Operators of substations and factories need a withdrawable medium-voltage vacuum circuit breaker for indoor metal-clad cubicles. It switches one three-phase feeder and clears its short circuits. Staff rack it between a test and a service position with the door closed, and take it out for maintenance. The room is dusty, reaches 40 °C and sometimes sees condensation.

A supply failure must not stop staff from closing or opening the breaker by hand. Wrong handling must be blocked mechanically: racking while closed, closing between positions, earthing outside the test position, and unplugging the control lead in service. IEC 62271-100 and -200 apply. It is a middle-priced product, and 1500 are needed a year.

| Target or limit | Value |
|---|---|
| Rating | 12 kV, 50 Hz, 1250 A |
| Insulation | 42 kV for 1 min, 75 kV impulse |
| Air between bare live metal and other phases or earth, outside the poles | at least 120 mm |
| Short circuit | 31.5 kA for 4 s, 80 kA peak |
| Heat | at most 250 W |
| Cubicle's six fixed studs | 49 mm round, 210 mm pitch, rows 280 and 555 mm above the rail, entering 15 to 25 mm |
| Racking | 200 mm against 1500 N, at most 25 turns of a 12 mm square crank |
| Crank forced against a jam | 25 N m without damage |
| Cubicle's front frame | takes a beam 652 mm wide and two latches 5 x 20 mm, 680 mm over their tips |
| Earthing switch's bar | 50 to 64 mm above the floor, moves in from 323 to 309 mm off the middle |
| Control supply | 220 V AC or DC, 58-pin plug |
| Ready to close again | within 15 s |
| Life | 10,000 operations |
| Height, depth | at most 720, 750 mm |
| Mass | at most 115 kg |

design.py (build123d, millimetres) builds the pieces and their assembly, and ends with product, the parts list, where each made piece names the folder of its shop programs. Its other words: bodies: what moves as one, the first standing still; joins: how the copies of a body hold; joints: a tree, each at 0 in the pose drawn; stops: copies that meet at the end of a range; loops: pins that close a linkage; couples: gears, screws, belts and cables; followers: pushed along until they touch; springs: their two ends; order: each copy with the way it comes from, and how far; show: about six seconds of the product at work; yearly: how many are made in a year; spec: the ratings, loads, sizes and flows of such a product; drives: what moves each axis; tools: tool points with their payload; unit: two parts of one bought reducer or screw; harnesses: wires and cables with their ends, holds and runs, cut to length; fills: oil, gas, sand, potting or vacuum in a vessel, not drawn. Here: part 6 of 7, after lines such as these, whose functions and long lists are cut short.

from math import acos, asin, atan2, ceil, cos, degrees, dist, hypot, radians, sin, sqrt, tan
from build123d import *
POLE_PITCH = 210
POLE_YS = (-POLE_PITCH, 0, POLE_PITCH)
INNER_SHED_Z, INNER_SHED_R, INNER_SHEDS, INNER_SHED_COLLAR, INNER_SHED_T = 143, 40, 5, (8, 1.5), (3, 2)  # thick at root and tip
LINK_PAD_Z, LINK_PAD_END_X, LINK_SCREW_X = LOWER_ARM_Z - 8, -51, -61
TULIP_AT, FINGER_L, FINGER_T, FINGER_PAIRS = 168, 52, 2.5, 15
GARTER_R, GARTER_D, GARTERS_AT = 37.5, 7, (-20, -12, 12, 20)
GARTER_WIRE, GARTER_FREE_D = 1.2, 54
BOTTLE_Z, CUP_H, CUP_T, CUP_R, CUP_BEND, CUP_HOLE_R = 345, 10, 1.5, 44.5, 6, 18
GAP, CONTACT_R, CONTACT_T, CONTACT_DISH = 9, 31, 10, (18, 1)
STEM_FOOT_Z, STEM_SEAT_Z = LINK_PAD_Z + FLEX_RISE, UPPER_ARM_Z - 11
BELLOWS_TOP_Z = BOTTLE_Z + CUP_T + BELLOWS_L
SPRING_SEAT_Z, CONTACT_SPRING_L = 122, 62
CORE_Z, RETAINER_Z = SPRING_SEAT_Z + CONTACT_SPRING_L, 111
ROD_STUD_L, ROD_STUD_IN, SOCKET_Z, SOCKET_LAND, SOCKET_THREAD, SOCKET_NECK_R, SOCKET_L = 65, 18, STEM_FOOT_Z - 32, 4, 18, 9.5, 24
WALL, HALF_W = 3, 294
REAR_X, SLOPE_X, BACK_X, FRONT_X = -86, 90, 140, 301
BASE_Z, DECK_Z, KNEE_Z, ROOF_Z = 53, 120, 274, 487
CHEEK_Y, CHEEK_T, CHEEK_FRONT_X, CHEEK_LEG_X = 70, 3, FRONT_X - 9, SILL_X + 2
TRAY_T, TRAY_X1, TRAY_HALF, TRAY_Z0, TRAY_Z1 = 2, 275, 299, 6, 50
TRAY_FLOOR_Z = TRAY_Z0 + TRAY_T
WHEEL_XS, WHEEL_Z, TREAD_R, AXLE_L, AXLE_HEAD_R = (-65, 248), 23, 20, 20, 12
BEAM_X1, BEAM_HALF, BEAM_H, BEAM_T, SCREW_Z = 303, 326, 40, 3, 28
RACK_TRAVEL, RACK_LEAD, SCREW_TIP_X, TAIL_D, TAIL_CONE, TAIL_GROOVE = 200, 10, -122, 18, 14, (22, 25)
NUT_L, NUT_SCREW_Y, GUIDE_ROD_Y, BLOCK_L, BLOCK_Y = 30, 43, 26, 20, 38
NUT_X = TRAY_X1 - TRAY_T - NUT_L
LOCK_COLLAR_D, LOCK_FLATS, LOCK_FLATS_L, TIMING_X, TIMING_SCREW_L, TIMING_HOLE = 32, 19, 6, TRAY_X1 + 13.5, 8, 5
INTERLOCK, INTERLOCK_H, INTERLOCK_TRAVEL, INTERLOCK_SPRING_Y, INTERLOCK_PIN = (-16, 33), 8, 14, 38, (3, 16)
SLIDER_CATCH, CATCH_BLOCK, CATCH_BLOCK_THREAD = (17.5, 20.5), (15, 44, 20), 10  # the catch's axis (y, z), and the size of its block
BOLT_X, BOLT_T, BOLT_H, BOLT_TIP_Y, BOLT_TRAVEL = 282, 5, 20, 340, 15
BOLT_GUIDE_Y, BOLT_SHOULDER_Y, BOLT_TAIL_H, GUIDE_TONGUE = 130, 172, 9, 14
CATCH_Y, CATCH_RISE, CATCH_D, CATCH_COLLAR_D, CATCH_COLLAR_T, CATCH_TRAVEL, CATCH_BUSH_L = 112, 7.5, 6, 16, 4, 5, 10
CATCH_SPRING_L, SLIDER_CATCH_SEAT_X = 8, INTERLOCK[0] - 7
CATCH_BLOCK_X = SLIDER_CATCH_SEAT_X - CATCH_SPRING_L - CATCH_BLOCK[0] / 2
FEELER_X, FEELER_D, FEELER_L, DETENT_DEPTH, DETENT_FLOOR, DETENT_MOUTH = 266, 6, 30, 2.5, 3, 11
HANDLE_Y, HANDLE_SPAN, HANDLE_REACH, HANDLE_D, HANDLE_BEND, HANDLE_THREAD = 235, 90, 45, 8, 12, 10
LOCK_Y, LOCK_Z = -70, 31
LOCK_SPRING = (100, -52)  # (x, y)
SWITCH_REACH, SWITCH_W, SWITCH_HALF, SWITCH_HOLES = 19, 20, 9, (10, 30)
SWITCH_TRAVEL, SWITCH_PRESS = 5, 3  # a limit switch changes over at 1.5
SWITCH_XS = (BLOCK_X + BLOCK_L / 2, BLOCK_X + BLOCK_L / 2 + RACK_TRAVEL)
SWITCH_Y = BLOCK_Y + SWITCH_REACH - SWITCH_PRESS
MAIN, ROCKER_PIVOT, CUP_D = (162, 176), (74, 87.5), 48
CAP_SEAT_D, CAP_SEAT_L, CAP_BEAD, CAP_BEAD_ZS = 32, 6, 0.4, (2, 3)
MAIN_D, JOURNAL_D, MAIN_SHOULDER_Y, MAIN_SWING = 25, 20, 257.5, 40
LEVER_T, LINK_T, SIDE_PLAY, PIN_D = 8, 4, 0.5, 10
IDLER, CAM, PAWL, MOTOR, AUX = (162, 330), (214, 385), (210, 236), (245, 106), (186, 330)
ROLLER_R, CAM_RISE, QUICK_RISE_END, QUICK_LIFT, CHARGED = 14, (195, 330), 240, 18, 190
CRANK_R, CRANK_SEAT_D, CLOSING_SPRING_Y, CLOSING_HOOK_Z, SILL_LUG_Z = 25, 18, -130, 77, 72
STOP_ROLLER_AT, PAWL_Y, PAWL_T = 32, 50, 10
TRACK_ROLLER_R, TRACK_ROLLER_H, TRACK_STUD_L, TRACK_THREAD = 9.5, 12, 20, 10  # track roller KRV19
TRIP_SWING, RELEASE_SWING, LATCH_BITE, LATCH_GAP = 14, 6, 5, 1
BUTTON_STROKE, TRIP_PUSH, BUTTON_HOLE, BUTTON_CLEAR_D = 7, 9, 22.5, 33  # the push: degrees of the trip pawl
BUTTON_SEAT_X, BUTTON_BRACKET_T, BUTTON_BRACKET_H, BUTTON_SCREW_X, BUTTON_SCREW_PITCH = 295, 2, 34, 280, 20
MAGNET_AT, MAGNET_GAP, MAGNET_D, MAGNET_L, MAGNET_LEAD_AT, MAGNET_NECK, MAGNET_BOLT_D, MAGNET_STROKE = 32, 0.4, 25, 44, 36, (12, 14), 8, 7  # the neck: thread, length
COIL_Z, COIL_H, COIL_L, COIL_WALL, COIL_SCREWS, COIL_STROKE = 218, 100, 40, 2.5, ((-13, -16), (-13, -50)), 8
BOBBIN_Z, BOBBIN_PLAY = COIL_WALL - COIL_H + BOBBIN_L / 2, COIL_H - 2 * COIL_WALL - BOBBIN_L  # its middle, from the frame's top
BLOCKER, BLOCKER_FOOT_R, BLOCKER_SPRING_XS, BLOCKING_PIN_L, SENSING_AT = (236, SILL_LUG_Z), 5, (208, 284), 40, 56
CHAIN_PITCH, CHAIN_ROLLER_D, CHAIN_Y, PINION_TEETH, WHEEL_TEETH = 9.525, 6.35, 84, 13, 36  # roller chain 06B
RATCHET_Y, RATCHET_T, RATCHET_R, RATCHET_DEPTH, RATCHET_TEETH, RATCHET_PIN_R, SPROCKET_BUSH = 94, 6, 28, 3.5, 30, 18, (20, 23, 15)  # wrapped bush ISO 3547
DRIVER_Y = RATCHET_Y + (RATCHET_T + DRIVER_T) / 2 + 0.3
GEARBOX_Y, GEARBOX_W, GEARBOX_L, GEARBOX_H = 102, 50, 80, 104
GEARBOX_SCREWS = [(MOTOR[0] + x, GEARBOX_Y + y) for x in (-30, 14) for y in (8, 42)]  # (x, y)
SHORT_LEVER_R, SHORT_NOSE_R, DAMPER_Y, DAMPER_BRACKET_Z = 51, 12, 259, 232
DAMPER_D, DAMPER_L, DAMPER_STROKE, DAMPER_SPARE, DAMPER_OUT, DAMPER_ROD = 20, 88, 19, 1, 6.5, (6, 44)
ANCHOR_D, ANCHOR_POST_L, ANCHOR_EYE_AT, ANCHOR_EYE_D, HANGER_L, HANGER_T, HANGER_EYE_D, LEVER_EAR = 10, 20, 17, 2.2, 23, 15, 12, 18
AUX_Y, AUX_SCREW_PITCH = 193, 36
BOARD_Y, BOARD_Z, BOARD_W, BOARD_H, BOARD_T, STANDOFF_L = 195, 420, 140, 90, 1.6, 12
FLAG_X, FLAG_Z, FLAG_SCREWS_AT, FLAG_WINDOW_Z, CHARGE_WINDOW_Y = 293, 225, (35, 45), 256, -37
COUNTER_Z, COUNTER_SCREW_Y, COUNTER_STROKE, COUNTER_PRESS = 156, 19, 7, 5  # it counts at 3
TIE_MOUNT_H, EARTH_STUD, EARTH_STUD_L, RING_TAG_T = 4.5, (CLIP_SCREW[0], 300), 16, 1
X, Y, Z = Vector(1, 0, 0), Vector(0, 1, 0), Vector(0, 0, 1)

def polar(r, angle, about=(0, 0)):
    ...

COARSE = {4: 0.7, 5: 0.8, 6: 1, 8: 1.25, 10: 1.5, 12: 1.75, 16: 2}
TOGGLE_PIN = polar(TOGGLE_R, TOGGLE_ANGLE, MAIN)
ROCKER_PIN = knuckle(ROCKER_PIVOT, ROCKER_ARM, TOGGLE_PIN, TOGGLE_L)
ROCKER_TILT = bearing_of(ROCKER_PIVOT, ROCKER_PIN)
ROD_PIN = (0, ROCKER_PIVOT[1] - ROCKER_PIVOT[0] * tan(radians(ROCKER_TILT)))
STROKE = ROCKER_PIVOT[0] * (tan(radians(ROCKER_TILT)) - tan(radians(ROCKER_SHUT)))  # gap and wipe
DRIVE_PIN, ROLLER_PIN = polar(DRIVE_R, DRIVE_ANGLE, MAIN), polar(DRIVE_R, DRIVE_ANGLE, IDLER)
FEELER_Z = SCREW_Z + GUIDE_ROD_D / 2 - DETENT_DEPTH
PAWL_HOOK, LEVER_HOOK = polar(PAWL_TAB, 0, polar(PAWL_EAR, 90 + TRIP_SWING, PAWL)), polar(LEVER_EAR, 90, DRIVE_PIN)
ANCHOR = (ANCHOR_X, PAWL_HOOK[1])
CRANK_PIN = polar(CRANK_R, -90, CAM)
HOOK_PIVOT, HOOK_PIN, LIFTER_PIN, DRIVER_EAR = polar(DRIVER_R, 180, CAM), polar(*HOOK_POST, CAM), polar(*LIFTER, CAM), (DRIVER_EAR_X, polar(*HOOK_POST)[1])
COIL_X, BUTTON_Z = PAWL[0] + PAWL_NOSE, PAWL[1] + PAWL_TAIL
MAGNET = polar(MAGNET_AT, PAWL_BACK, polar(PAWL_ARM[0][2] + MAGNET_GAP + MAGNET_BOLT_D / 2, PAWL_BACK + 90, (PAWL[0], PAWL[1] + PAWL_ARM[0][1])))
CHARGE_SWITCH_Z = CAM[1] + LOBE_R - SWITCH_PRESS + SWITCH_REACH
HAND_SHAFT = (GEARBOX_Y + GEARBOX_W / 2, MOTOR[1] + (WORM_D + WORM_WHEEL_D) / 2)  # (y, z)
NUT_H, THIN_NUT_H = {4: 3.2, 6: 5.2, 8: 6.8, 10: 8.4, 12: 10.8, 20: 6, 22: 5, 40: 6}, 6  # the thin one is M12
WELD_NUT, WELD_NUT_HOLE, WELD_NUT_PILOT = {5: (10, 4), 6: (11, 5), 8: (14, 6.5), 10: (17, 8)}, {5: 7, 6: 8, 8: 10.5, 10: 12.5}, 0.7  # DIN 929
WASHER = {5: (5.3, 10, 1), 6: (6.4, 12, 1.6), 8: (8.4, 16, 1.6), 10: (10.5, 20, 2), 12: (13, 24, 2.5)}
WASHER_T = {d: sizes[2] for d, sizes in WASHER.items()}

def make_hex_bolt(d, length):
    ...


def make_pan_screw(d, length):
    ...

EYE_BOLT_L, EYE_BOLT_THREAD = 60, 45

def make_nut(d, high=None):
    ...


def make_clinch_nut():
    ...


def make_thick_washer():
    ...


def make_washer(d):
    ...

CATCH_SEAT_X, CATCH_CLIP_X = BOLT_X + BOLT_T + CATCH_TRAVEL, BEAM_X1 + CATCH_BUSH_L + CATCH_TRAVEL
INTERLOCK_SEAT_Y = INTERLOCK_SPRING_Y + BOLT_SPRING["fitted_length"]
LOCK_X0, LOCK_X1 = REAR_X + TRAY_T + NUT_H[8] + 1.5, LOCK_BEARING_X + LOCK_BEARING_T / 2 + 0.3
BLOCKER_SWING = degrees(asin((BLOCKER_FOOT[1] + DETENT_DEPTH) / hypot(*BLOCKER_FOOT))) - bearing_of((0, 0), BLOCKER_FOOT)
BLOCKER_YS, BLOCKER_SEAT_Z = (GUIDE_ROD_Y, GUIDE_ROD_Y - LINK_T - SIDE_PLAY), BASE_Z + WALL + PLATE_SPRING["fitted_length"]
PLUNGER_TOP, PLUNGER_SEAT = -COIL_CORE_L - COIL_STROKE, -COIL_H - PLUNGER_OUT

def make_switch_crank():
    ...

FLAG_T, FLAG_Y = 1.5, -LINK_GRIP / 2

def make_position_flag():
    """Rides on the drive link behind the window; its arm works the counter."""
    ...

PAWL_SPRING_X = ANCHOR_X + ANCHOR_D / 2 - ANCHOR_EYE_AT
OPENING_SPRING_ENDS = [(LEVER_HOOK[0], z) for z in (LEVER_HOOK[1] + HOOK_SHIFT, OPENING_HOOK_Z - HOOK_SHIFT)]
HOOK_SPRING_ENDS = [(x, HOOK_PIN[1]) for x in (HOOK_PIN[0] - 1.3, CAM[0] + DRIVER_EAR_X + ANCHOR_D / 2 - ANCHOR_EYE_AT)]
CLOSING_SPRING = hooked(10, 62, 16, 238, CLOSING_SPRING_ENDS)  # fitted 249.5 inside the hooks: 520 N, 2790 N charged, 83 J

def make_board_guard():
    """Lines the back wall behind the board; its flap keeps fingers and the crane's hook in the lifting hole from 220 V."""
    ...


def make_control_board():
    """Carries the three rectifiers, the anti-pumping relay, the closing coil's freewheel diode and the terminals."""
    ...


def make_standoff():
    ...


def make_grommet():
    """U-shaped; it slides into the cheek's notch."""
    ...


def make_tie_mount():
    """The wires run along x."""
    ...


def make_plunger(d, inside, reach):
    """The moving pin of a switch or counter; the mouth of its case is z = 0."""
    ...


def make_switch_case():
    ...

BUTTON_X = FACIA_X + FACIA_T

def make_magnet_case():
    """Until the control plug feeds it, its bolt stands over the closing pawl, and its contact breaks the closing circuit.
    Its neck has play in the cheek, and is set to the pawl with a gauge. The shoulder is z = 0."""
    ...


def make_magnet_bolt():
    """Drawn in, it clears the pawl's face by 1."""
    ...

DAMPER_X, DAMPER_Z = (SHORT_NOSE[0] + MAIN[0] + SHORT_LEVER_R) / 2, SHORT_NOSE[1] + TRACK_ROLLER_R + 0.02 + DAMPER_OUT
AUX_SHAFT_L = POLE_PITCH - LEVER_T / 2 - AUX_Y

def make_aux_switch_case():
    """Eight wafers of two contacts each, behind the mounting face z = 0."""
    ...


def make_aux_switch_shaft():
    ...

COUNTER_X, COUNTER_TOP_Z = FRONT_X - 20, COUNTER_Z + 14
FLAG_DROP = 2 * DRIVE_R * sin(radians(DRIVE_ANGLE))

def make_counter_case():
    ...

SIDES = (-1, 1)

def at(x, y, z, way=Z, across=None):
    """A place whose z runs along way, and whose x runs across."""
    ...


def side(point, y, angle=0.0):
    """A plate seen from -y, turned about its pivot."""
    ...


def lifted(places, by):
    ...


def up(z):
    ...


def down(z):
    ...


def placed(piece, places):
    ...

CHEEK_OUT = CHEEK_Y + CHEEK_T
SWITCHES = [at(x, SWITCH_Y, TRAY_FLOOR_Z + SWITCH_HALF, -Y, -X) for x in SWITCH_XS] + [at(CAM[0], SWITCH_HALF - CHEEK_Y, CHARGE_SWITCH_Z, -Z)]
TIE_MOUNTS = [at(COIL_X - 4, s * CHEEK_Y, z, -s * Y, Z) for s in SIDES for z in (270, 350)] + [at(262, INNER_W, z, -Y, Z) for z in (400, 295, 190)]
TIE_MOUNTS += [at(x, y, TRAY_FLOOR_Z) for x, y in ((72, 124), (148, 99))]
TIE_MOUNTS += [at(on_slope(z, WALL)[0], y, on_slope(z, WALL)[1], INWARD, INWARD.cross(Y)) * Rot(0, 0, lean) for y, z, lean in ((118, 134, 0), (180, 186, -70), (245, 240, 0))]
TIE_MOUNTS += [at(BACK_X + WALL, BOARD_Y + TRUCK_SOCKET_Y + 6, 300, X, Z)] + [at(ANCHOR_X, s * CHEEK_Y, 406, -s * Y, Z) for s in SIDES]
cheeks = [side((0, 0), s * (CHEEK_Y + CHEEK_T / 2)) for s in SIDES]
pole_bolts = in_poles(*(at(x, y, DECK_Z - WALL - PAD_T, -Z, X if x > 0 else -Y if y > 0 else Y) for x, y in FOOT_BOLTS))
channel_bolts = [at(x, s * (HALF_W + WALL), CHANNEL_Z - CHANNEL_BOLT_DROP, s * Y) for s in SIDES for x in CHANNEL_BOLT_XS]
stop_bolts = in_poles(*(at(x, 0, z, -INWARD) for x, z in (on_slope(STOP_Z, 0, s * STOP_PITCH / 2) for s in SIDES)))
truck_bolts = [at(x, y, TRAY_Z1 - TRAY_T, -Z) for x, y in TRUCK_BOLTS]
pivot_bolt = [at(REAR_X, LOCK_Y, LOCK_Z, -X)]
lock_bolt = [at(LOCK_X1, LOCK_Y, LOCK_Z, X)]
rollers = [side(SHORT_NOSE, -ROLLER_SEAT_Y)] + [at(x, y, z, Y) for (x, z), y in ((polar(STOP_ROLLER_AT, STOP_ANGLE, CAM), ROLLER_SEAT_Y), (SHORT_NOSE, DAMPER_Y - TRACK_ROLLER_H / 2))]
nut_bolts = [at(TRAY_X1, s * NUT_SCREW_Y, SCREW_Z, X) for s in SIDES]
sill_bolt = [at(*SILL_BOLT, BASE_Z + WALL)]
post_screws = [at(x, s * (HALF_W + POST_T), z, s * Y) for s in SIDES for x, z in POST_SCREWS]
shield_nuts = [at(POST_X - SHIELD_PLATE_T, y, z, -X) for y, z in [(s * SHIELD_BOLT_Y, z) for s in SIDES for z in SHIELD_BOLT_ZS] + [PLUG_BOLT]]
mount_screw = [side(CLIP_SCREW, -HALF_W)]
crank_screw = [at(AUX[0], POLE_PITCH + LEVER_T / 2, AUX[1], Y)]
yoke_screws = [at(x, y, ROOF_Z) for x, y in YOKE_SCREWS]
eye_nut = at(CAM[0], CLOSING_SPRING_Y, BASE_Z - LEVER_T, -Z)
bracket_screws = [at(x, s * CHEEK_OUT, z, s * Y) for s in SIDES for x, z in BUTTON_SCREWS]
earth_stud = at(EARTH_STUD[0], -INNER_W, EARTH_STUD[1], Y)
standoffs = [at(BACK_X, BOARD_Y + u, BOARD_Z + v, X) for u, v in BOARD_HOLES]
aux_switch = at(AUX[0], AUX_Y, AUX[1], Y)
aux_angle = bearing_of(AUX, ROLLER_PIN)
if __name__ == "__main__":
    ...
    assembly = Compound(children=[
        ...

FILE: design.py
        *placed(make_clinch_nut(), [screw * down(-CHEEK_T - BUTTON_BRACKET_T) for screw in bracket_screws]),  # Bracket nut
        *placed(make_pan_screw(4, 8), bracket_screws),  # Bracket screw
        side(MAGNET, CHEEK_OUT) * make_magnet_case(),  # Blocking magnet-1
        side(MAGNET, CHEEK_OUT) * make_magnet_bolt(),  # Magnet bolt-1
        side(MAGNET, CHEEK_Y) * make_nut(MAGNET_NECK[0], THIN_NUT_H),  # Magnet nut-1
        # Switches, indicators and board
        aux_switch * make_aux_switch_case(),  # Auxiliary switch-1
        aux_switch * Rot(0, 0, -aux_angle) * make_aux_switch_shaft(),  # Auxiliary shaft-1
        *placed(make_pan_screw(4, 10), [aux_switch * Pos(0, s * AUX_SCREW_PITCH / 2, WALL) for s in SIDES]),  # Auxiliary screw
        side(AUX, POLE_PITCH, aux_angle) * make_switch_crank(),  # Switch crank-1
        *placed(make_pan_screw(5, 10), lifted(crank_screw, WASHER_T[5])),  # Crank screw
        *placed(make_switch_case(), SWITCHES),  # Limit switch
        *placed(make_plunger(8, 2, SWITCH_REACH), lifted(SWITCHES[:1], -SWITCH_PRESS) + SWITCHES[1:]),  # Switch plunger
        *placed(make_pan_screw(4, 8), [switch * at(0, SWITCH_HALF + t, -v, Y) for switch, t in zip(SWITCHES, (TRAY_T, TRAY_T, CHEEK_T)) for v in SWITCH_HOLES]),  # Switch screw
        make_position_flag(),  # Position flag-1
        *placed(make_hex_bolt(4, 6), [side((DRIVE_PIN[0], DRIVE_PIN[1] + v), FLAG_Y - FLAG_T) for v in FLAG_SCREWS_AT]),  # Flag screw
        make_counter_case(),  # Counter-1
        Pos(COUNTER_X, FLAG_Y, COUNTER_TOP_Z) * make_plunger(6, 15, FLAG_Z - FLAG_DROP + COUNTER_PRESS - COUNTER_TOP_Z),  # Counter plunger-1
        *placed(make_standoff(), standoffs),  # Standoff
        make_board_guard(),  # Board guard-1
        at(BACK_X + STANDOFF_L, BOARD_Y, BOARD_Z, X) * make_control_board(),  # Control board-1
        *placed(make_pan_screw(4, 8), lifted(standoffs, STANDOFF_L + BOARD_T)),  # Board screw
        # Wiring
        *placed(make_grommet(), cheeks),  # Grommet
        *placed(make_tie_mount(), TIE_MOUNTS),  # Tie mount
        earth_stud * up(3 + RING_TAG_T) * make_nut(6),  # Stud nut-1
        # Washers
        eye_nut * make_washer(12),  # Washer M12-1
        *placed(make_washer(10), pole_bolts),  # Washer M10
        *placed(make_washer(8), channel_bolts + stop_bolts + truck_bolts + pivot_bolt + nut_bolts + sill_bolt),  # Washer M8
        *placed(make_washer(6), post_screws + shield_nuts + yoke_screws),  # Washer M6
        *placed(make_washer(5), mount_screw + crank_screw),  # Washer M5
        *placed(make_thick_washer(), [roller * down(-LEVER_T) for roller in rollers[::2]] + lock_bolt),  # Thick washer
    ])


# ================================================================ Product

POLES = (1, 2, 3)
EAST, WEST, NORTH, SOUTH, ABOVE, BELOW = [1, 0, 0], [-1, 0, 0], [0, 1, 0], [0, -1, 0], [0, 0, 1], [0, 0, -1]
OUTSIDES = ((1, SOUTH), (2, NORTH))
FINGER_COUNT = 2 * FINGER_PAIRS


def some(name, *numbers):
    return [f"{name}-{n}" for n in numbers]


def lot(name, size, k=1):
    """The k-th lot of so many copies."""
    return some(name, *range(size * (k - 1) + 1, size * k + 1))


def kth(k, *names):
    return [f"{name}-{k}" for name in names]


def point(place, y):
    return [place[0], y, place[1]]


def thread(male, d, pitch, start, end):
    return {"male": male, "d": d, "pitch": pitch, "from": list(start), "to": list(end)}


def made(material, finish, *names):
    return {name: {"folder": name.lower().replace(" ", "_"), "material": material, "finish": finish} for name in names}


def bought(what, *names, **more):
    return {name: {"bought": what, **more} for name in names}


def weld_nut(name, d, grams):
    return bought(f"weld nut DIN 929 M{d}", name, material="mild steel S235", finish=GREY, grams=grams, threads=[thread(False, d, COARSE[d], *((0, 0, z - WELD_NUT_PILOT) for z in (0, WELD_NUT[d][1])))])


GREY, RED, ZINC, BLACK = "#cfd6db paint", "#b3170f plastic", "zinc steel", "blackened steel"
GEARMOTOR = "worm gearbox motor 220 V DC 70 W, 22 N m, 10 rpm, reducer with claw for a hand crank"
BUTTON = "22 mm mechanical reset button with push rod, spring return"
LIMIT_SWITCH = "plunger limit switch with leads and magnetic blow-out, 250 V DC 3 A, 2 NO 2 NC"
AUX_SWITCH = "rotary auxiliary switch 250 V 10 A, 8 NO 8 NC"
DAMPER = "adjustable multi-orifice oil shock absorber M20x1.5, stroke 19, 100 J, to 6 m/s, quick spring return"
BLOCKING_MAGNET = "locking solenoid actuator 220 V AC/DC 4 W, 100% duty, stroke 7, spring return, with rectifier and 1 NO contact"
COUNTER = "mechanical stroke counter, 5 digits, spring return"

PIECES = {
    **made("mild steel S235", GREY, "Wrapper", "Left side plate", "Right side plate", "Sill", "Cheek", "Rocker lug", "Bearing ring", "Bearing boss", "Pawl stop",
           "Pawl bracket", "Sill lug", "Sill rib", "Closing spring lug", "Switch bracket", "Tie bracket", "Branch bracket"),
    **made("structural steel S355", GREY, "Damper bracket"),
    **made("steel DC01", GREY, "Left post", "Right post", "Shield", "Front cover"),
    **made("steel DC01", ZINC, "Shutter channel", "Tray", "Shipping angle", "Interlock guide", "Position flag"),
    **made("mild steel S235", ZINC, "Spacer strip", "Bolt guide", "Interlock slider", "Lock finger", "Idler hub", "Switch crank",
           "Catch bush", "Blocking lever", "Reclosing lever", "Coil frame"),
    **made("structural steel S355", "chrome", "Handle"),
    **made("structural steel S355", ZINC, "Crossbeam", "Beam rib", "Handle bolt", "Lock shaft", "Locking plate", "Pole lever", "Short lever", "Toggle link", "Drive link", "Idler arm",
           "Spring hanger", "Opening spring lug", "Crank lock", "Pole pad", "Pawl carrier"),
    **made("steel C45", BLACK, "Rocker"),
    **made("free-cutting steel 11SMnPb30", ZINC, "Wheel", "Screw collar", "Screw tail", "Bearing cup", "Spring rod", "Pawl spacer", "Coil core", "Coil plunger"),
    **made("bolt steel 23MnB4", ZINC, "Axle"),
    **made("alloy steel 42CrMo4", ZINC, "Catch pin", "Earthing catch"),
    **made("steel C45", ZINC, "Lead screw", "Guide rod", "Stop block", "Cross rod", "Flywheel", "Spring crank", "Chain pinion", "Chain wheel", "Rod socket", "Rod core", "Spring sleeve"),
    **made("case-hardening steel 16MnCr5", ZINC, "Main shaft"),
    **made("case-hardening steel 16MnCr5", BLACK, "Cam shaft", "Cam", "Cam roller", "Crank pin", "Link pin", "Roller pin", "Pawl pin", "Trip pawl", "Closing pawl", "Ratchet wheel", "Driving pawl"),
    **made("bronze CuSn12", "bronze", "Racking nut", "Screw bearing", "Saddle", "Feeler"),
    **made("aluminium 6061-T6", "aluminium", "Slide block", "Lock bearing", "Catch block"),
    **made("brass C360", "brass", "Foot insert", "Well plug", "Striker"),
    **made("brass C260", "brass", "Coil tube"),
    **made("copper winding", "copper", "Winding"),
    **made("copper ETP", "silver", "Upper terminal", "Lower terminal", "Arm", "Arm base", "Finger", "Earth strip"),
    **made("copper OFHC", "silver", "Fixed stem", "Moving stem"),
    **made("copper OFHC", "copper", "Arc shield"),
    **made("copper-chromium contact", "copper", "Contact", "Fixed contact"),
    **made("stainless steel 304L", "stainless steel", "End cup", "End shield", "Guide ring"),
    **made("stainless steel 316L", "stainless steel", "Bellows"),
    **made("stainless steel 304", "stainless steel", "Finger carrier"),
    **made("spring steel", BLACK, "Contact spring", "Closing spring", "Opening spring", "Trip spring", "Pawl spring", "Plunger spring", "Bolt spring", "Lock spring", "Catch spring", "Ratchet spring"),
    **made("ceramic Al2O3", "white plastic", "Ceramic"),
    **made("cast epoxy", RED, "Pole body", "Insulating rod"),
    **made("silicone HTV", RED, "Arm sleeve"),
    **made("silicone", "grey plastic", "Cushion"),
    **made("PA6-GF30 V0", "white plastic", "Guide bush"),
    **made("PBT-GF30 V0", "black plastic", "Bobbin"),
    **made("PA6", "yellow plastic", "Charge flag"),
    **made("ABS V0", "#aeb6bd plastic", "Facia"),
    **made("PC V0", "black plastic", "Board guard"),
    **made("FR4", "green plastic", "Control board"),
    **made("mild steel S235", ZINC, "Button bracket", "Interlock shoe"),
    **made("steel C45", ZINC, "Lock collar"),
    **made("silicone HTV", RED, "Inner shed"),
    **made("stainless spring steel 301", "stainless steel", "Plug clip"),
    **bought("ISO4017 M4x6", "Flag screw"), **bought("ISO4017 M6x12", "Gearmotor bolt", "Sill bolt"), **bought("ISO4017 M6x16", "Shield bolt"), **bought("ISO7380 M6x12", "Floor screw"),
    **bought("ISO4017 M8x16", "Lock bolt"), **bought("ISO4017 M8x20", "Truck bolt", "Racking bolt", "Pivot bolt"), **bought("ISO4017 M10x25", "Pole bolt"),
    **bought("ISO7380 M6x16", "Clip bolt"), **bought("ISO4017 M6x90", "Tension screw"), **bought("ISO4017 M10x20", "Bond bolt"), **bought("ISO4017 M10x35", "Terminal screw"),
    **bought("ISO4026 M5x10", "Cup screw"), **bought("ISO4035 M12", "Jam nut", "Socket nut"),
    **bought(f"stud bolt DIN 976 M12 x {ROD_STUD_L}, 8.8", "Rod stud", material="bolt steel 23MnB4", finish=ZINC, grams=47, threads=[thread(True, 12, COARSE[12], (0, 0, 0), (0, 0, -ROD_STUD_L))]),
    **bought(f"cup point set screw ISO 4029 M6 x {TIMING_SCREW_L}", "Timing screw", material="alloy steel 42CrMo4", finish=BLACK, grams=1,
             threads=[thread(True, 6, COARSE[6], (0, 0, 0), (0, 0, -TIMING_SCREW_L))]),
    **bought("ISO4762 M4x8", "Guide screw"), **bought("ISO7380 M4x16", "Handle screw"), **bought("ISO4762 M8x20", "Saddle screw"), **bought("ISO4762 M6x25", "Beam screw"),
    **bought("ISO4762 M6x30", "Block screw"), **bought("ISO4762 M10x30", "Link screw"), **bought("ISO4762 M16x40", "Arm bolt"),
    **bought("ISO7045 M4x8", "Coil screw", "Switch screw", "Board screw", "Bracket screw"),
    **bought("ISO7045 M4x10", "Facia screw", "Seat screw", "Auxiliary screw", "Interlock screw", "Catch screw", "Shoe screw"),
    **bought("ISO10642 M4x12", "Earth screw"), **bought("ISO7045 M5x10", "Cover screw", "Mount screw", "Crank screw"),
    **bought("ISO4032 M4", "Facia nut", "Seat nut", "Earth nut", "Interlock nut"), **bought("ISO4032 M6", "Shield nut", "Stud nut", "Tension nut"), **bought("ISO4032 M8", "Pivot nut", "Saddle nut", "Roller nut"),
    **bought("ISO4032 M10", "Axle nut"), **bought("ISO4032 M12", "Rod nut", "Eye nut"), **{f"Washer M{d}": {"bought": f"ISO7089 M{d}"} for d in WASHER},
    **bought("DIN6799 4", "Striker clip"), **bought("DIN6799 5", "Catch clip"), **bought("DIN6799 8", "Pin clip", "Pivot clip", "Anchor clip"), **bought("DIN6799 12", "Rod clip"),
    **bought("CLINCH M4", "Coil nut", "Bracket nut"), **bought(f"STANDOFF M4x{STANDOFF_L}", "Standoff", "Seat standoff"),
    **bought("hardened dowel pin ISO 8734 6 x 24", "Retaining pin", material="bearing steel 100Cr6", finish="steel", grams=5),
    **bought("hardened dowel pin ISO 8734 10 x 18", "Carrier pin", material="bearing steel 100Cr6", finish="steel", grams=11),
    **bought("grooved pin with neck DIN 1469 3 x 14", "Neck pin", material="free-cutting steel 11SMnPb30", finish=ZINC, grams=0.7),
    **bought(f"eye bolt DIN 444 LB M12 x {EYE_BOLT_L}, 8.8", "Eye bolt", material="bolt steel 23MnB4", finish=ZINC, grams=75,
             threads=[thread(True, 12, COARSE[12], (0, 0, EYE_BOLT_THREAD - EYE_BOLT_L), (0, 0, -EYE_BOLT_L))]),
    **bought("cross recessed hexagon head screw M6 x 12", "Post screw", material="bolt steel 23MnB4", finish=ZINC, grams=5, threads=[thread(True, 6, 1, (0, 0, 0), (0, 0, -12))]),
    **bought("cross recessed hexagon head screw M8 x 16", "Channel bolt", "Stop bolt", material="bolt steel 23MnB4", finish=ZINC, grams=11, threads=[thread(True, 8, 1.25, (0, 0, 0), (0, 0, -16))]),
    **bought("spring pin ISO 8752 6 x 40", "Blocking pin", material="spring steel", finish=BLACK, grams=6),
    **bought("spring pin ISO 8752 6 x 32", "Cross pin", material="spring steel", finish=BLACK, grams=5),
    **bought("spring pin ISO 8752 5 x 26", "Collar pin", material="spring steel", finish=BLACK, grams=3),
    **bought("spring pin ISO 8752 4 x 32", "Keeper pin", material="spring steel", finish=BLACK, grams=2),
    **bought("spring pin ISO 8752 4 x 26", "Pinion pin", "Flag pin", material="spring steel", finish=BLACK, grams=2),
    **bought("spring pin ISO 8752 4 x 18", "Tail pin", material="spring steel", finish=BLACK, grams=1),
    **bought("spring pin ISO 8752 4 x 16", "Ratchet pin", material="spring steel", finish=BLACK, grams=1),
    **bought("spring pin ISO 8752 3 x 16", "Interlock pin", material="spring steel", finish=BLACK, grams=0.6),
    **bought("thick washer DIN 7349 M8", "Thick washer", material="mild steel S235", finish=ZINC, grams=9),
    **bought("conical spring washer DIN 6796 M10", "Link washer", "Terminal washer", "Bond washer", material="spring steel", finish=ZINC, grams=6),
    **bought("conical spring washer DIN 6796 M12", "Rod washer", material="spring steel", finish=ZINC, grams=12),
    **bought("conical spring washer DIN 6796 M16", "Arm washer", material="spring steel", finish=ZINC, grams=30),
    **bought(f"crest-to-crest wave spring washer 20 x 15, free height 7, 30 N at {BOBBIN_PLAY:g}", "Bobbin washer", material="stainless spring steel 301", finish="stainless steel", grams=1),
    **bought("wrapped plain bearing bush 14 x 16 x 15, PTFE lined", "Wheel bush", "Plain bush", material="phosphor bronze", finish="bronze", grams=5),
    **weld_nut("Cover nut", 5, 2), **weld_nut("Post nut", 6, 3), **weld_nut("Weld nut", 8, 6), **weld_nut("Bond nut", 10, 10),
    **bought("needle bearing HK2016", "Needle bearing", material="bearing steel 100Cr6", finish="steel", grams=19),
    **bought("needle bearing HN1010", "Pawl bearing", material="bearing steel 100Cr6", finish="steel", grams=5),
    **bought("needle bearing cage K10x13x9, greased", "Roller cage", material="bearing steel 100Cr6", finish="steel", grams=2),
    **bought(f"snap-in dust cap {CAP_SEAT_D}", "Bearing cap", material="LDPE", finish="#ccd8e6 plastic", grams=3),
    **bought("aligning needle bearing RPNA20/35", "Cam bearing", material="bearing steel 100Cr6", finish="steel", grams=58),
    **bought("wrapped plain bearing bush 20 x 23 x 15, PTFE lined", "Sprocket bush", material="phosphor bronze", finish="bronze", grams=11),
    **bought("track roller bearing KRV19", "Track roller", material="bearing steel 100Cr6", finish="steel", grams=31,
             threads=[thread(True, 8, 1.25, (0, 0, TRACK_THREAD - TRACK_STUD_L), (0, 0, -TRACK_STUD_L))]),
    **bought("roller chain 06B, 84 links", "Chain", material="steel C45", finish=BLACK, grams=330),
    **bought(f"garter spring, stainless, wire {GARTER_WIRE}, coil {GARTER_D}, free ring {GARTER_FREE_D}, 55 N at {2 * GARTER_R:g}", "Garter spring",
             material="stainless spring steel 301", finish="stainless steel", grams=23, flexible=True),
    **bought("laminated copper flexible connector 40 x 10, foils 0.05, press-welded and silvered ends, 1250 A", "Flexible link", material="copper ETP", finish="copper", grams=330),
    **bought("polyester insulating tape 5 kV, three layers", "Coil wrap", material="PET", finish="yellow plastic", grams=3, flexible=True),
    **bought("zirconium getter ring 48 x 38", "Getter", material="stainless steel 304", finish="steel", grams=4),
    **bought("corrugated conduit 36 x 29", "Conduit", material="PA6", finish="#4d5358 plastic", grams=110, flexible=True),
    **bought("conduit elbow M40x1.5", "Conduit elbow", material="PA6", finish="black plastic", grams=70, threads=[thread(True, 40, 1.5, (0, 0, 0), (0, 0, -12))]),
    **bought("lock nut M40x1.5", "Elbow nut", material="PA6", finish="black plastic", grams=5, threads=[thread(False, 40, 1.5, (0, 0, 0), (0, 0, NUT_H[40]))]),
    **bought("58-pin control plug 250 V 10 A", "Control plug", material="PC", finish="dark grey plastic", grams=420),
    **bought("cable tie mount with M5 insert", "Cable mount", material="PA6", finish="white plastic", grams=5, threads=[thread(False, 5, 0.8, (0, 0, 0), (0, 0, 8))]),
    **bought("self-adhesive cable tie mount 19 x 19", "Tie mount", material="PA6", finish="white plastic", grams=1),
    **bought("rubber edge grommet, U-shaped, 23 x 28 x 3", "Grommet", material="rubber EPDM", finish="black rubber", grams=4),
    **bought("spring anchor post M4 x 20 with cross hole", "Spring post", material="steel C45", finish=BLACK, grams=2, threads=[thread(True, 4, 0.7, (0, 0, 0), (0, 0, ANCHOR_D))]),
    **bought("earthing weld stud M6 with flange, nickel plated", "Earth stud", material="mild steel S235", finish="steel", grams=6, threads=[thread(True, 6, 1, (0, 0, 3), (0, 0, EARTH_STUD_L))]),
    **bought(GEARMOTOR, "Gearmotor case", material="aluminium A380", finish="aluminium", grams=2100,
             threads=[thread(False, 6, 1, (x, y, BASE_Z + WALL), (x, y, BASE_Z + WALL + 12)) for x, y in GEARBOX_SCREWS]),
    **bought(GEARMOTOR, "Brush cap", material="PBT-GF30", finish="black plastic", grams=100),
    **bought(GEARMOTOR, "Gearmotor shaft", material="steel C45", finish="steel", grams=70),
    **bought(GEARMOTOR, "Hand shaft", material="steel C45", finish="steel", grams=45),
    **bought(BUTTON, "Button body", material="PA6", finish="black plastic", grams=14),
    **bought(BUTTON, "Trip button", material="PA6", finish="red plastic", grams=8),
    **bought(BUTTON, "Closing button", material="PA6", finish="green plastic", grams=8),
    **bought("ring nut M22x1", "Button nut", material="PA6", finish="black plastic", grams=2, threads=[thread(False, 22, 1, (0, 0, 0), (0, 0, NUT_H[22]))]),
    **bought(BLOCKING_MAGNET, "Blocking magnet", material="free-cutting steel 11SMnPb30", finish=ZINC, grams=105, threads=[thread(True, MAGNET_NECK[0], 1, (0, 0, 0), (0, 0, MAGNET_NECK[1]))]),
    **bought(BLOCKING_MAGNET, "Magnet bolt", material="steel C45", finish="steel", grams=15),
    **bought("lock nut M12x1", "Magnet nut", material="steel C45", finish=ZINC, grams=8, threads=[thread(False, MAGNET_NECK[0], 1, (0, 0, 0), (0, 0, THIN_NUT_H))]),
    **bought(LIMIT_SWITCH, "Limit switch", material="PBT-GF30", finish="black plastic", grams=35, threads=[thread(False, 4, 0.7, (0, SWITCH_HALF, -v), (0, SWITCH_HALF - 8, -v)) for v in SWITCH_HOLES]),
    **bought(LIMIT_SWITCH, "Switch plunger", material="stainless steel 304", finish="steel", grams=6),
    **bought(AUX_SWITCH, "Auxiliary switch", material="PC", finish="light grey plastic", grams=280, threads=[thread(False, 4, 0.7, (0, s * AUX_SCREW_PITCH / 2, 0), (0, s * AUX_SCREW_PITCH / 2, -8)) for s in SIDES]),
    **bought(AUX_SWITCH, "Auxiliary shaft", material="steel C45", finish=ZINC, grams=45, threads=[thread(False, 5, 0.8, (0, 0, AUX_SHAFT_L + LEVER_T - 0.5), (0, 0, AUX_SHAFT_L + LEVER_T - 12))]),
    **bought(DAMPER, "Damper case", material="steel C45", finish=BLACK, grams=135, threads=[thread(True, DAMPER_D, 1.5, (0, 0, 0), (0, 0, DAMPER_L - 8))]),
    **bought(DAMPER, "Damper rod", material="steel C45", finish="chrome", grams=10),
    **bought("lock nut M20x1.5", "Damper nut", material="steel C45", finish=BLACK, grams=10, threads=[thread(False, DAMPER_D, 1.5, (0, 0, 0), (0, 0, NUT_H[DAMPER_D]))]),
    **bought(COUNTER, "Counter", material="ABS", finish="black plastic", grams=60, threads=[thread(False, 4, 0.7, (FRONT_X, s * COUNTER_SCREW_Y, COUNTER_Z), (FRONT_X - 8, s * COUNTER_SCREW_Y, COUNTER_Z)) for s in SIDES]),
    **bought(COUNTER, "Counter plunger", material="steel C45", finish="steel", grams=8),
}
PIECES["Plug clip"]["flexible"] = True
PIECES["Button body"]["threads"] = [thread(True, 22, 1, (0, 0, -1), (0, 0, -30))]

BODIES = {
    "frame": [],
    "beam": kth(1, "Crossbeam", "Screw bearing", "Slide block") + [c for name in ("Beam rib", "Guide rod", "Beam screw", "Block screw", "Bolt guide", "Bolt spring", "Catch bush", "Catch spring") for c in lot(name, 2)],
    "lead screw": kth(1, "Lead screw", "Screw tail", "Tail pin", "Screw collar", "Collar pin", "Lock collar") + lot("Timing screw", 2),
    "interlock": kth(1, "Interlock slider", "Interlock shoe") + lot("Interlock pin", 2) + lot("Shoe screw", 2),
    "lock": kth(1, "Lock shaft", "Locking plate", "Lock finger", "Lock bolt") + ["Thick washer-3"],
    "cam shaft": kth(1, "Cam shaft", "Cam", "Flywheel", "Spring crank", "Crank pin", "Keeper pin", "Charge flag", "Flag pin", "Pawl carrier", "Carrier pin") + lot("Cross pin", 4)
    + kth(2, "Track roller", "Roller nut") + ["Rod clip-5", "Spring post-3", "Ratchet spring-1"],
    "chain wheel": kth(1, "Chain wheel", "Sprocket bush", "Ratchet wheel") + lot("Ratchet pin", 3),
    "driving pawl": kth(1, "Driving pawl", "Neck pin"),
    "earthing catch": ["Earthing catch-1", "Catch clip-3"],
    "hanger": ["Spring hanger-1", "Plain bush-3"],
    "motor shaft": kth(1, "Gearmotor shaft", "Chain pinion", "Pinion pin"),
    "hand shaft": ["Hand shaft-1"],
    "idler": kth(1, "Idler hub", "Roller pin") + lot("Idler arm", 2) + lot("Plain bush", 2) + ["Pin clip-16"],
    "cam roller": kth(1, "Cam roller", "Roller cage"),
    "drive link": lot("Drive link", 2) + kth(13, "Link pin", "Pin clip") + ["Position flag-1"] + lot("Flag screw", 2),
    "main shaft": ["Main shaft-1"] + lot("Short lever", 2) + lot("Pole lever", 3) + some("Track roller", 1, 3) + some("Roller nut", 1, 3) + lot("Thick washer", 2),
    "switch link": lot("Drive link", 2, 2) + some("Link pin", 14, 15) + some("Pin clip", 14, 15),
    "switch rotor": kth(1, "Auxiliary shaft", "Switch crank", "Crank screw") + ["Washer M5-2"],
    "trip pawl": ["Trip pawl-1", "Pawl bearing-1"],
    "closing pawl": ["Closing pawl-1", "Pawl bearing-2", "Blocking pin-1"],
    "magnet bolt": ["Magnet bolt-1"],
    "feeler": ["Feeler-1"],
    "blocking lever": ["Blocking lever-1"],
    "reclosing lever": ["Reclosing lever-1"],
    "damper rod": ["Damper rod-1"],
    "counter plunger": ["Counter plunger-1"],
}
JOINTS, STOPS, LOOPS, FOLLOWERS, SPRINGS = [], [], [], [], []


def joint(name, kind, on, moves, place, axis, span=None, **more):
    JOINTS.append({"name": name, "type": kind, "on": on, "moves": moves, "at": place, "axis": axis, **({"range": span} if span else {}), **more})


def follows(name, toward, *between):
    FOLLOWERS.append({"joint": name, "between": list(between), "toward": toward})


def spring(copy, first, start, second, end):
    SPRINGS.append({"copy": copy, "from": [first, start], "to": [second, end]})


# Truck. The breaker stands, so the crossbeam is what moves; in the cubicle it is the other way round.
joint("racking", "slide", "frame", "beam", [NUT_X, 0, SCREW_Z], EAST, [0, RACK_TRAVEL])
joint("crank", "hinge", "beam", "lead screw", [BEAM_X1, 0, SCREW_Z], WEST, [0, 360 * RACK_TRAVEL / RACK_LEAD])
STOPS += [{"joint": "racking", "at": 0, "between": ["Crossbeam-1", "Tray-1"]}, {"joint": "racking", "at": RACK_TRAVEL, "between": ["Slide block-1", "Racking nut-1"]}]
joint("racking lock", "hinge", "frame", "lock", [LOCK_X0, LOCK_Y, LOCK_Z], WEST, [-0.5, 14])
follows("racking lock", -1, "Lock finger-1", "Rocker-2")

spring("Lock spring-1", "frame", [*LOCK_SPRING, TRAY_FLOOR_Z], "lock", [*LOCK_SPRING, LOCK_Z - LINK_T / 2])
# The slider's ramp itself turns the lock down
joint("earthing interlock", "slide", "frame", "interlock", point(INTERLOCK, INTERLOCK_SPRING_Y), SOUTH, [0, INTERLOCK_TRAVEL], after={"racking lock": 13})
STOPS += [{"joint": "earthing interlock", "at": end, "between": [f"Interlock pin-{k}", "Interlock guide-1"]} for k, end in ((1, 0), (2, INTERLOCK_TRAVEL))]
spring("Bolt spring-3", "frame", point(INTERLOCK, INTERLOCK_SPRING_Y), "interlock", point(INTERLOCK, INTERLOCK_SEAT_Y))
joint("earthing catch", "slide", "frame", "earthing catch", [CATCH_BLOCK_X, *SLIDER_CATCH], EAST, [0, CATCH_TRAVEL])
follows("earthing catch", 1, "Earthing catch-1", "Slide block-1")
spring("Catch spring-3", "earthing catch", [SLIDER_CATCH_SEAT_X, *SLIDER_CATCH], "frame", [SLIDER_CATCH_SEAT_X - CATCH_SPRING_L, *SLIDER_CATCH])
for k, s, name in ((1, -1, "left handle"), (2, 1, "right handle")):
    BODIES[name] = kth(k, "Handle bolt", "Handle", "Crank lock") + lot("Handle screw", 2, k)
    joint(name, "slide", "beam", name, [BOLT_X, s * HANDLE_Y, SCREW_Z], [0, -s, 0], [0, BOLT_TRAVEL])
    STOPS += [{"joint": name, "at": end, "between": [f"Handle-{k}", "Crossbeam-1"]} for end in (0, BOLT_TRAVEL)]
    spring(f"Bolt spring-{k}", "beam", [BOLT_X + BOLT_T / 2, s * BOLT_GUIDE_Y, SCREW_Z], name, [BOLT_X + BOLT_T / 2, s * BOLT_SHOULDER_Y, SCREW_Z])
    catch, axis = f"{name} catch", [s * CATCH_Y, SCREW_Z + s * CATCH_RISE]
    BODIES[catch] = kth(k, "Catch pin", "Catch clip")
    joint(catch, "slide", "beam", catch, [BEAM_X1, *axis], WEST, [0, CATCH_TRAVEL])
    follows(catch, 1, f"Catch pin-{k}", "Tray-1")
    spring(f"Catch spring-{k}", catch, [CATCH_SEAT_X, *axis], "beam", [BEAM_X1 - BEAM_T, *axis])
for k, (s, x) in enumerate(((s, x) for s in SIDES for x in WHEEL_XS), 1):
    BODIES[f"wheel {k}"], BODIES[f"shipping angle {k}"] = kth(k, "Wheel", "Wheel bush"), [f"Shipping angle-{k}"]
    joint(f"wheel {k}", "hinge", "frame", f"wheel {k}", [x, s * (TRAY_HALF + AXLE_L / 2), WHEEL_Z], NORTH)
    joint(f"shipping angle {k}", "slide", "frame", f"shipping angle {k}", [x, s * (TRAY_HALF + AXLE_L), WHEEL_Z], [0, s, 0], [0, 30], loose=True)
for k, name, place, axis, span, cam in (
        (1, "test switch", [SWITCH_XS[0], SWITCH_Y, TRAY_FLOOR_Z + SWITCH_HALF], NORTH, [-SWITCH_PRESS, SWITCH_TRAVEL - SWITCH_PRESS], "Slide block-1"),
        (2, "service switch", [SWITCH_XS[1], SWITCH_Y, TRAY_FLOOR_Z + SWITCH_HALF], NORTH, [0, SWITCH_TRAVEL], "Slide block-1"),
        (3, "charge switch", [CAM[0], SWITCH_HALF - CHEEK_Y, CHARGE_SWITCH_Z], ABOVE, [0, SWITCH_TRAVEL], "Charge flag-1")):
    BODIES[name] = [f"Switch plunger-{k}"]
    joint(name, "slide", "frame", name, place, axis, span)
    follows(name, -1, f"Switch plunger-{k}", cam)

# Charging and closing: one turn of the cam shaft
PLUGGED_IN = {"blocking magnet": MAGNET_STROKE}
joint("blocking magnet", "slide", "frame", "magnet bolt", point(MAGNET, CHEEK_OUT), NORTH, [0, MAGNET_STROKE])
joint("charge", "hinge", "frame", "cam shaft", point(CAM, 0), SOUTH, [0, 360], after={**PLUGGED_IN, "closing button": BUTTON_STROKE, "main shaft": MAIN_SWING})
joint("freewheel", "hinge", "cam shaft", "chain wheel", point(CAM, CHAIN_Y), SOUTH, after={"charge": CHARGED}, holds_by=["Driving pawl-1", "Ratchet wheel-1"])
joint("driving pawl", "hinge", "cam shaft", "driving pawl", point(HOOK_PIVOT, RATCHET_Y), NORTH, [0, 16])
follows("driving pawl", -1, "Driving pawl-1", "Ratchet wheel-1", "Pawl stop-3")
spring("Ratchet spring-1", "driving pawl", point(HOOK_SPRING_ENDS[0], DRIVER_Y), "cam shaft", point(HOOK_SPRING_ENDS[1], DRIVER_Y))
joint("motor", "hinge", "frame", "motor shaft", point(MOTOR, GEARBOX_Y), SOUTH)
joint("hand charging", "hinge", "frame", "hand shaft", [MOTOR[0], *HAND_SHAFT], WEST)
joint("hanger", "hinge", "cam shaft", "hanger", point(CRANK_PIN, CLOSING_SPRING_Y), NORTH)
spring("Closing spring-1", "frame", [CAM[0], CLOSING_SPRING_Y, CRANK_PIN[1] - CLOSING_SPRING["fitted_length"]], "hanger", point(CRANK_PIN, CLOSING_SPRING_Y))
joint("idler", "hinge", "frame", "idler", point(IDLER, 0), NORTH)
joint("cam roller", "hinge", "idler", "cam roller", point(ROLLER_PIN, 0), NORTH)
joint("drive link", "hinge", "idler", "drive link", point(ROLLER_PIN, 0), NORTH)
joint("main shaft", "hinge", "frame", "main shaft", point(MAIN, 0), NORTH, [0, MAIN_SWING], holds_by=["Trip pawl-1", "Track roller-1"])
LOOPS.append({"between": ["drive link", "main shaft"], "at": point(DRIVE_PIN, 0), "axis": NORTH})
STOPS.append({"joint": "main shaft", "at": 0, "between": ["Pole lever-2", "Stop block-2"]})
spring("Opening spring-1", "main shaft", point(OPENING_SPRING_ENDS[0], -POLE_PITCH), "frame", point(OPENING_SPRING_ENDS[1], -POLE_PITCH))
joint("switch link", "hinge", "main shaft", "switch link", point(DRIVE_PIN, POLE_PITCH), NORTH)
joint("auxiliary switch", "hinge", "frame", "switch rotor", point(AUX, AUX_Y), NORTH)
LOOPS.append({"between": ["switch link", "switch rotor"], "at": point(ROLLER_PIN, POLE_PITCH), "axis": NORTH})
joint("damper", "slide", "frame", "damper rod", [DAMPER_X, DAMPER_Y, DAMPER_Z], BELOW, [-DAMPER_SPARE, DAMPER_STROKE - DAMPER_SPARE])
follows("damper", 1, "Damper rod-1", "Track roller-3")
joint("counter", "slide", "frame", "counter plunger", [COUNTER_X, FLAG_Y, COUNTER_TOP_Z], BELOW, [0, COUNTER_STROKE])
follows("counter", -1, "Counter plunger-1", "Position flag-1")

# Latches, each freed by its button or its coil
for k, s, name, span, button, pull in ((1, -1, "trip", [-TRIP_SWING, 1.2], "Trip button-1", "Trip spring-1"), (2, 1, "closing", [0, RELEASE_SWING + 0.3], "Closing button-1", "Pawl spring-1")):
    BODIES[f"{name} button"], BODIES[f"{name} coil"] = [button], kth(k, "Coil plunger", "Striker", "Striker clip")
    first = {"after": PLUGGED_IN} if name == "closing" else {}
    joint(f"{name} pawl", "hinge", "frame", f"{name} pawl", point(PAWL, s * PAWL_Y), SOUTH, span, **first)
    joint(f"{name} button", "slide", "frame", f"{name} button", [BUTTON_X, s * PAWL_Y, BUTTON_Z], WEST, [0, BUTTON_STROKE], **first)
    joint(f"{name} coil", "slide", "frame", f"{name} coil", [COIL_X, s * PAWL_Y, COIL_Z], ABOVE, [0, COIL_STROKE], **first)
    STOPS += [{"joint": f"{name} coil", "at": end, "between": kth(k, piece, "Coil core")} for end, piece in ((0, "Striker clip"), (COIL_STROKE, "Coil plunger"))]
    spring(pull, "frame", [PAWL_SPRING_X, s * PAWL_Y, ANCHOR[1]], f"{name} pawl", point(PAWL_HOOK, s * PAWL_Y))
    spring(f"Plunger spring-{k}", f"{name} coil", [COIL_X, s * PAWL_Y, COIL_Z + PLUNGER_SEAT], "frame", [COIL_X, s * PAWL_Y, COIL_Z - COIL_H])
follows("trip pawl", -1, "Trip pawl-1", "Track roller-1", "Trip button-1", "Striker-1")
follows("closing pawl", -1, "Closing pawl-1", "Closing button-1", "Striker-2")

# Two hooks bar the closing pawl: one between the truck's positions, one while the breaker is closed
joint("feeler", "slide", "frame", "feeler", [FEELER_X, GUIDE_ROD_Y, FEELER_Z], ABOVE, [0, DETENT_DEPTH])
follows("feeler", -1, "Feeler-1", "Guide rod-2")
joint("closing block", "hinge", "frame", "blocking lever", point(BLOCKER, GUIDE_ROD_Y), SOUTH, [0, BLOCKER_SWING + 0.1])
follows("closing block", -1, "Blocking lever-1", "Feeler-1")
joint("reclosing block", "hinge", "frame", "reclosing lever", point(BLOCKER, BLOCKER_YS[1]), SOUTH, [0, BLOCKER_SWING + 0.7])
follows("reclosing block", 1, "Reclosing lever-1", "Rocker-2", "Blocking pin-1")
for k, body, x, y in zip((2, 3), ("blocking lever", "reclosing lever"), BLOCKER_SPRING_XS, BLOCKER_YS):
    spring(f"Lock spring-{k}", "frame", [x, y, BASE_Z + WALL], body, [x, y, BLOCKER_SEAT_Z])

# Poles: the sleeve lifts the contact until it meets the fixed one, and goes on by the wipe
for k, y in zip(POLES, POLE_YS):
    toggle, rocker, sleeve, contact = (f"{name} {k}" for name in ("toggle", "rocker", "sleeve", "contact"))
    BODIES[toggle] = lot("Toggle link", 2, k) + some("Link pin", k + 6, k + 9) + some("Pin clip", k + 6, k + 9)
    BODIES[rocker] = [f"Rocker-{k}"]
    BODIES[sleeve] = kth(k, "Spring sleeve", "Retaining pin", "Link pin", "Pin clip")
    BODIES[contact] = kth(k, "Moving stem", "Rod stud", "Rod washer", "Rod nut", "Socket nut", "Rod socket", "Insulating rod", "Rod core", "Contact") + [f"End shield-{2 * k - 1}"]
    joint(toggle, "hinge", "main shaft", toggle, point(TOGGLE_PIN, y), NORTH)
    joint(rocker, "hinge", "frame", rocker, point(ROCKER_PIVOT, y), NORTH)
    joint(f"stroke {k}", "slide", "frame", sleeve, point(ROD_PIN, y), ABOVE, [0, STROKE])
    joint(f"wipe {k}", "slide", sleeve, contact, [0, y, SPRING_SEAT_Z], BELOW, [0, STROKE - GAP])
    LOOPS.append({"between": [toggle, rocker], "at": point(ROCKER_PIN, y), "axis": NORTH})
    LOOPS.append({"between": [rocker, sleeve], "at": point(ROD_PIN, y), "axis": NORTH, "type": "slot", "along": point(polar(1, ROCKER_TILT), 0)})
    follows(f"wipe {k}", -1, *kth(k, "Contact", "Fixed contact"))
    spring(f"Contact spring-{k}", sleeve, [0, y, SPRING_SEAT_Z], contact, [0, y, CORE_Z])
    spring(f"Bellows-{k}", "frame", [0, y, BOTTLE_Z + CUP_T], contact, [0, y, BELLOWS_TOP_Z])
    spring(f"Flexible link-{k}", "frame", [LINK_SCREW_X, y, LINK_PAD_Z], contact, [0, y, STEM_FOOT_Z])


def joined(how, first, *others):
    return [[other, first, how] for other in others]


# The housing, the main shaft, the idler and the lock are MAG welded; the interrupter is brazed in a vacuum furnace.
# Joints that carry the main current have silvered faces and conical washers; all other screws and nuts in metal get medium thread locker.
JOINS = [
    *joined("weld", "Wrapper-1", *kth(1, "Left side plate", "Right side plate", "Switch bracket", "Branch bracket"),
            *lot("Cheek", 2), *lot("Pawl bracket", 2), *lot("Rocker lug", 6), *lot("Tie bracket", 4), *some("Cover nut", 2, 4)),
    *joined("weld", "Left side plate-1", "Sill-1", "Bearing ring-1", "Earth stud-1", *some("Weld nut", 1, 5, 6), *lot("Post nut", 2)),
    *joined("weld", "Right side plate-1", "Sill-1", "Bearing ring-2", "Damper bracket-1", *some("Weld nut", 2, 7, 8), *lot("Post nut", 2, 2)),
    *joined("weld", "Sill-1", *kth(1, "Sill lug", "Closing spring lug"), *lot("Bond nut", 2), *lot("Cheek", 2), *some("Weld nut", 3, 4), *some("Cover nut", 1, 3)),
    *[seam for rib in lot("Sill rib", 2) for seam in joined("weld", rib, *kth(1, "Sill", "Cheek", "Left side plate"))],
    *joined("weld", "Cheek-1", "Bearing boss-1", "Pawl stop-1"),
    *joined("weld", "Cheek-2", "Bearing boss-2", *some("Pawl stop", 2, 3)),
    *joined("weld", "Main shaft-1", *lot("Short lever", 2), *lot("Pole lever", 3)),
    *joined("weld", "Idler hub-1", *lot("Idler arm", 2)),
    *joined("weld", "Lock shaft-1", "Locking plate-1", "Lock finger-1"),
    *joined("weld", "Crossbeam-1", *lot("Beam rib", 2), *lot("Bolt guide", 2), *lot("Catch bush", 2)),
    *joined("press", "Wrapper-1", *lot("Standoff", 4)), *joined("press", "Sill-1", *lot("Seat standoff", 2)),
    *joined("press", "Cam shaft-1", "Flag pin-1", *lot("Cross pin", 4)),
    *joined("press", "Pawl carrier-1", "Cross pin-4", "Carrier pin-1"), *joined("press", "Keeper pin-1", "Crank pin-1", "Spring crank-1"),
    *[grip for wheel in kth(1, "Chain wheel", "Ratchet wheel") for grip in joined("press", wheel, *lot("Ratchet pin", 3))],
    *[[a, b, "press"] for a, b in (("Cross pin-1", "Cam-1"), ("Cross pin-2", "Flywheel-1"), ("Cross pin-3", "Spring crank-1"), ("Flag pin-1", "Charge flag-1"),
                                   ("Crank pin-1", "Spring crank-1"), ("Sprocket bush-1", "Chain wheel-1"), ("Neck pin-1", "Driving pawl-1"))],
    *joined("press", "Idler hub-1", *lot("Plain bush", 2)), *joined("press", "Spring hanger-1", "Plain bush-3"),
    *[[f"Tie mount-{k}", base, "glue"] for k, base in enumerate(["Cheek-1"] * 2 + ["Cheek-2"] * 2 + ["Right side plate-1"] * 3 + ["Tray-1"] * 2 + ["Wrapper-1"] * 4 + lot("Cheek", 2), 1)],
    *[kth(k, "Grommet", "Cheek") + ["glue"] for k in (1, 2)], *joined("glue", "Wrapper-1", "Board guard-1"),
    *joined("press", "Trip pawl-1", "Pawl bearing-1"), *joined("press", "Closing pawl-1", "Pawl bearing-2", "Blocking pin-1"),
    *joined("press", "Pinion pin-1", "Chain pinion-1", "Gearmotor shaft-1"),
    *joined("press", "Collar pin-1", "Screw collar-1", "Lead screw-1"),
    *joined("press", "Interlock slider-1", *lot("Interlock pin", 2)),
    *joined("press", "Tail pin-1", "Screw tail-1", "Lead screw-1"),
    *[kth(k, "Wheel bush", "Wheel") + ["press"] for k in range(1, 5)],
    *[kth(k, "Well plug", "Upper terminal") + ["press"] for k in POLES],
    *[kth(k, "Arm base", "Arm") + ["solder"] for k in range(1, 7)],  # a silver braze, by induction and not in a furnace
    *joined("press", "Conduit-1", "Conduit elbow-1", "Control plug-1"),  # claws in the fittings catch its ribs
    *joined("snap", "Plug clip-1", "Control plug-1"),
    *[kth(k, "Arm sleeve", "Arm") + ["press"] for k in range(1, 7)],  # the rubber is stretched on
]
for k in (1, 2):
    JOINS += joined("press", f"Bearing cup-{k}", *kth(k, "Bearing ring", "Needle bearing")) + [kth(k, "Bearing cap", "Bearing cup") + ["snap"]] + joined("press", f"Bearing boss-{k}", f"Cam bearing-{k}")
    JOINS += [kth(k, "Coil core", "Coil frame") + ["press"], kth(k, "Striker", "Coil plunger") + ["press"]] + joined("press", f"Coil frame-{k}", *lot("Coil nut", 2, k))
    JOINS += [kth(k, "Coil tube", "Coil core") + ["glue"]] + joined("glue", *kth(k, "Winding", "Bobbin", "Coil wrap"))  # retaining compound, varnish
for k in POLES:
    low, high = 2 * k - 1, 2 * k
    seams = [f"Guide ring-{k}", *kth(low, "End cup", "Ceramic", "Arc shield"), *kth(high, "Arc shield", "Ceramic", "End cup", "End shield"), f"Fixed stem-{k}", f"Fixed contact-{k}"]
    bellows, moving = [f"End cup-{low}", f"Bellows-{k}"], [f"End shield-{low}", f"Moving stem-{k}", f"Contact-{k}"]
    JOINS += [[a, b, "braze"] for row in (seams, bellows, moving) for a, b in zip(row, row[1:])] + joined("braze", f"End shield-{high}", f"Getter-{k}")
    JOINS += [[f"Pole body-{k}", insert, "overmould"] for insert in kth(k, "Upper terminal", "Lower terminal", "Fixed stem", "Cushion") + lot("End cup", 2, k) + lot("Foot insert", 4, k)]
    JOINS += [[f"Cushion-{k}", insert, "overmould"] for insert in lot("Ceramic", 2, k) + lot("Arc shield", 2, k)] + joined("glue", f"Pole body-{k}", *lot("Inner shed", INNER_SHEDS, k))
    JOINS += [[f"Insulating rod-{k}", insert, "overmould"] for insert in kth(k, "Rod socket", "Rod core")] + [kth(k, "Retaining pin", "Spring sleeve") + ["press"]]


def put(copies, way=None, travel=40, **more):
    return {"put": [copies] if isinstance(copies, str) else copies, **({"from": list(way), "travel": travel} if way else {}), **more}


def group(name, *steps):
    return {"group": name, "steps": list(steps)}


def pinned(*numbers, way=SOUTH):
    return [put(some("Link pin", *numbers), way, 22), put(some("Pin clip", *numbers), EAST, 14)]
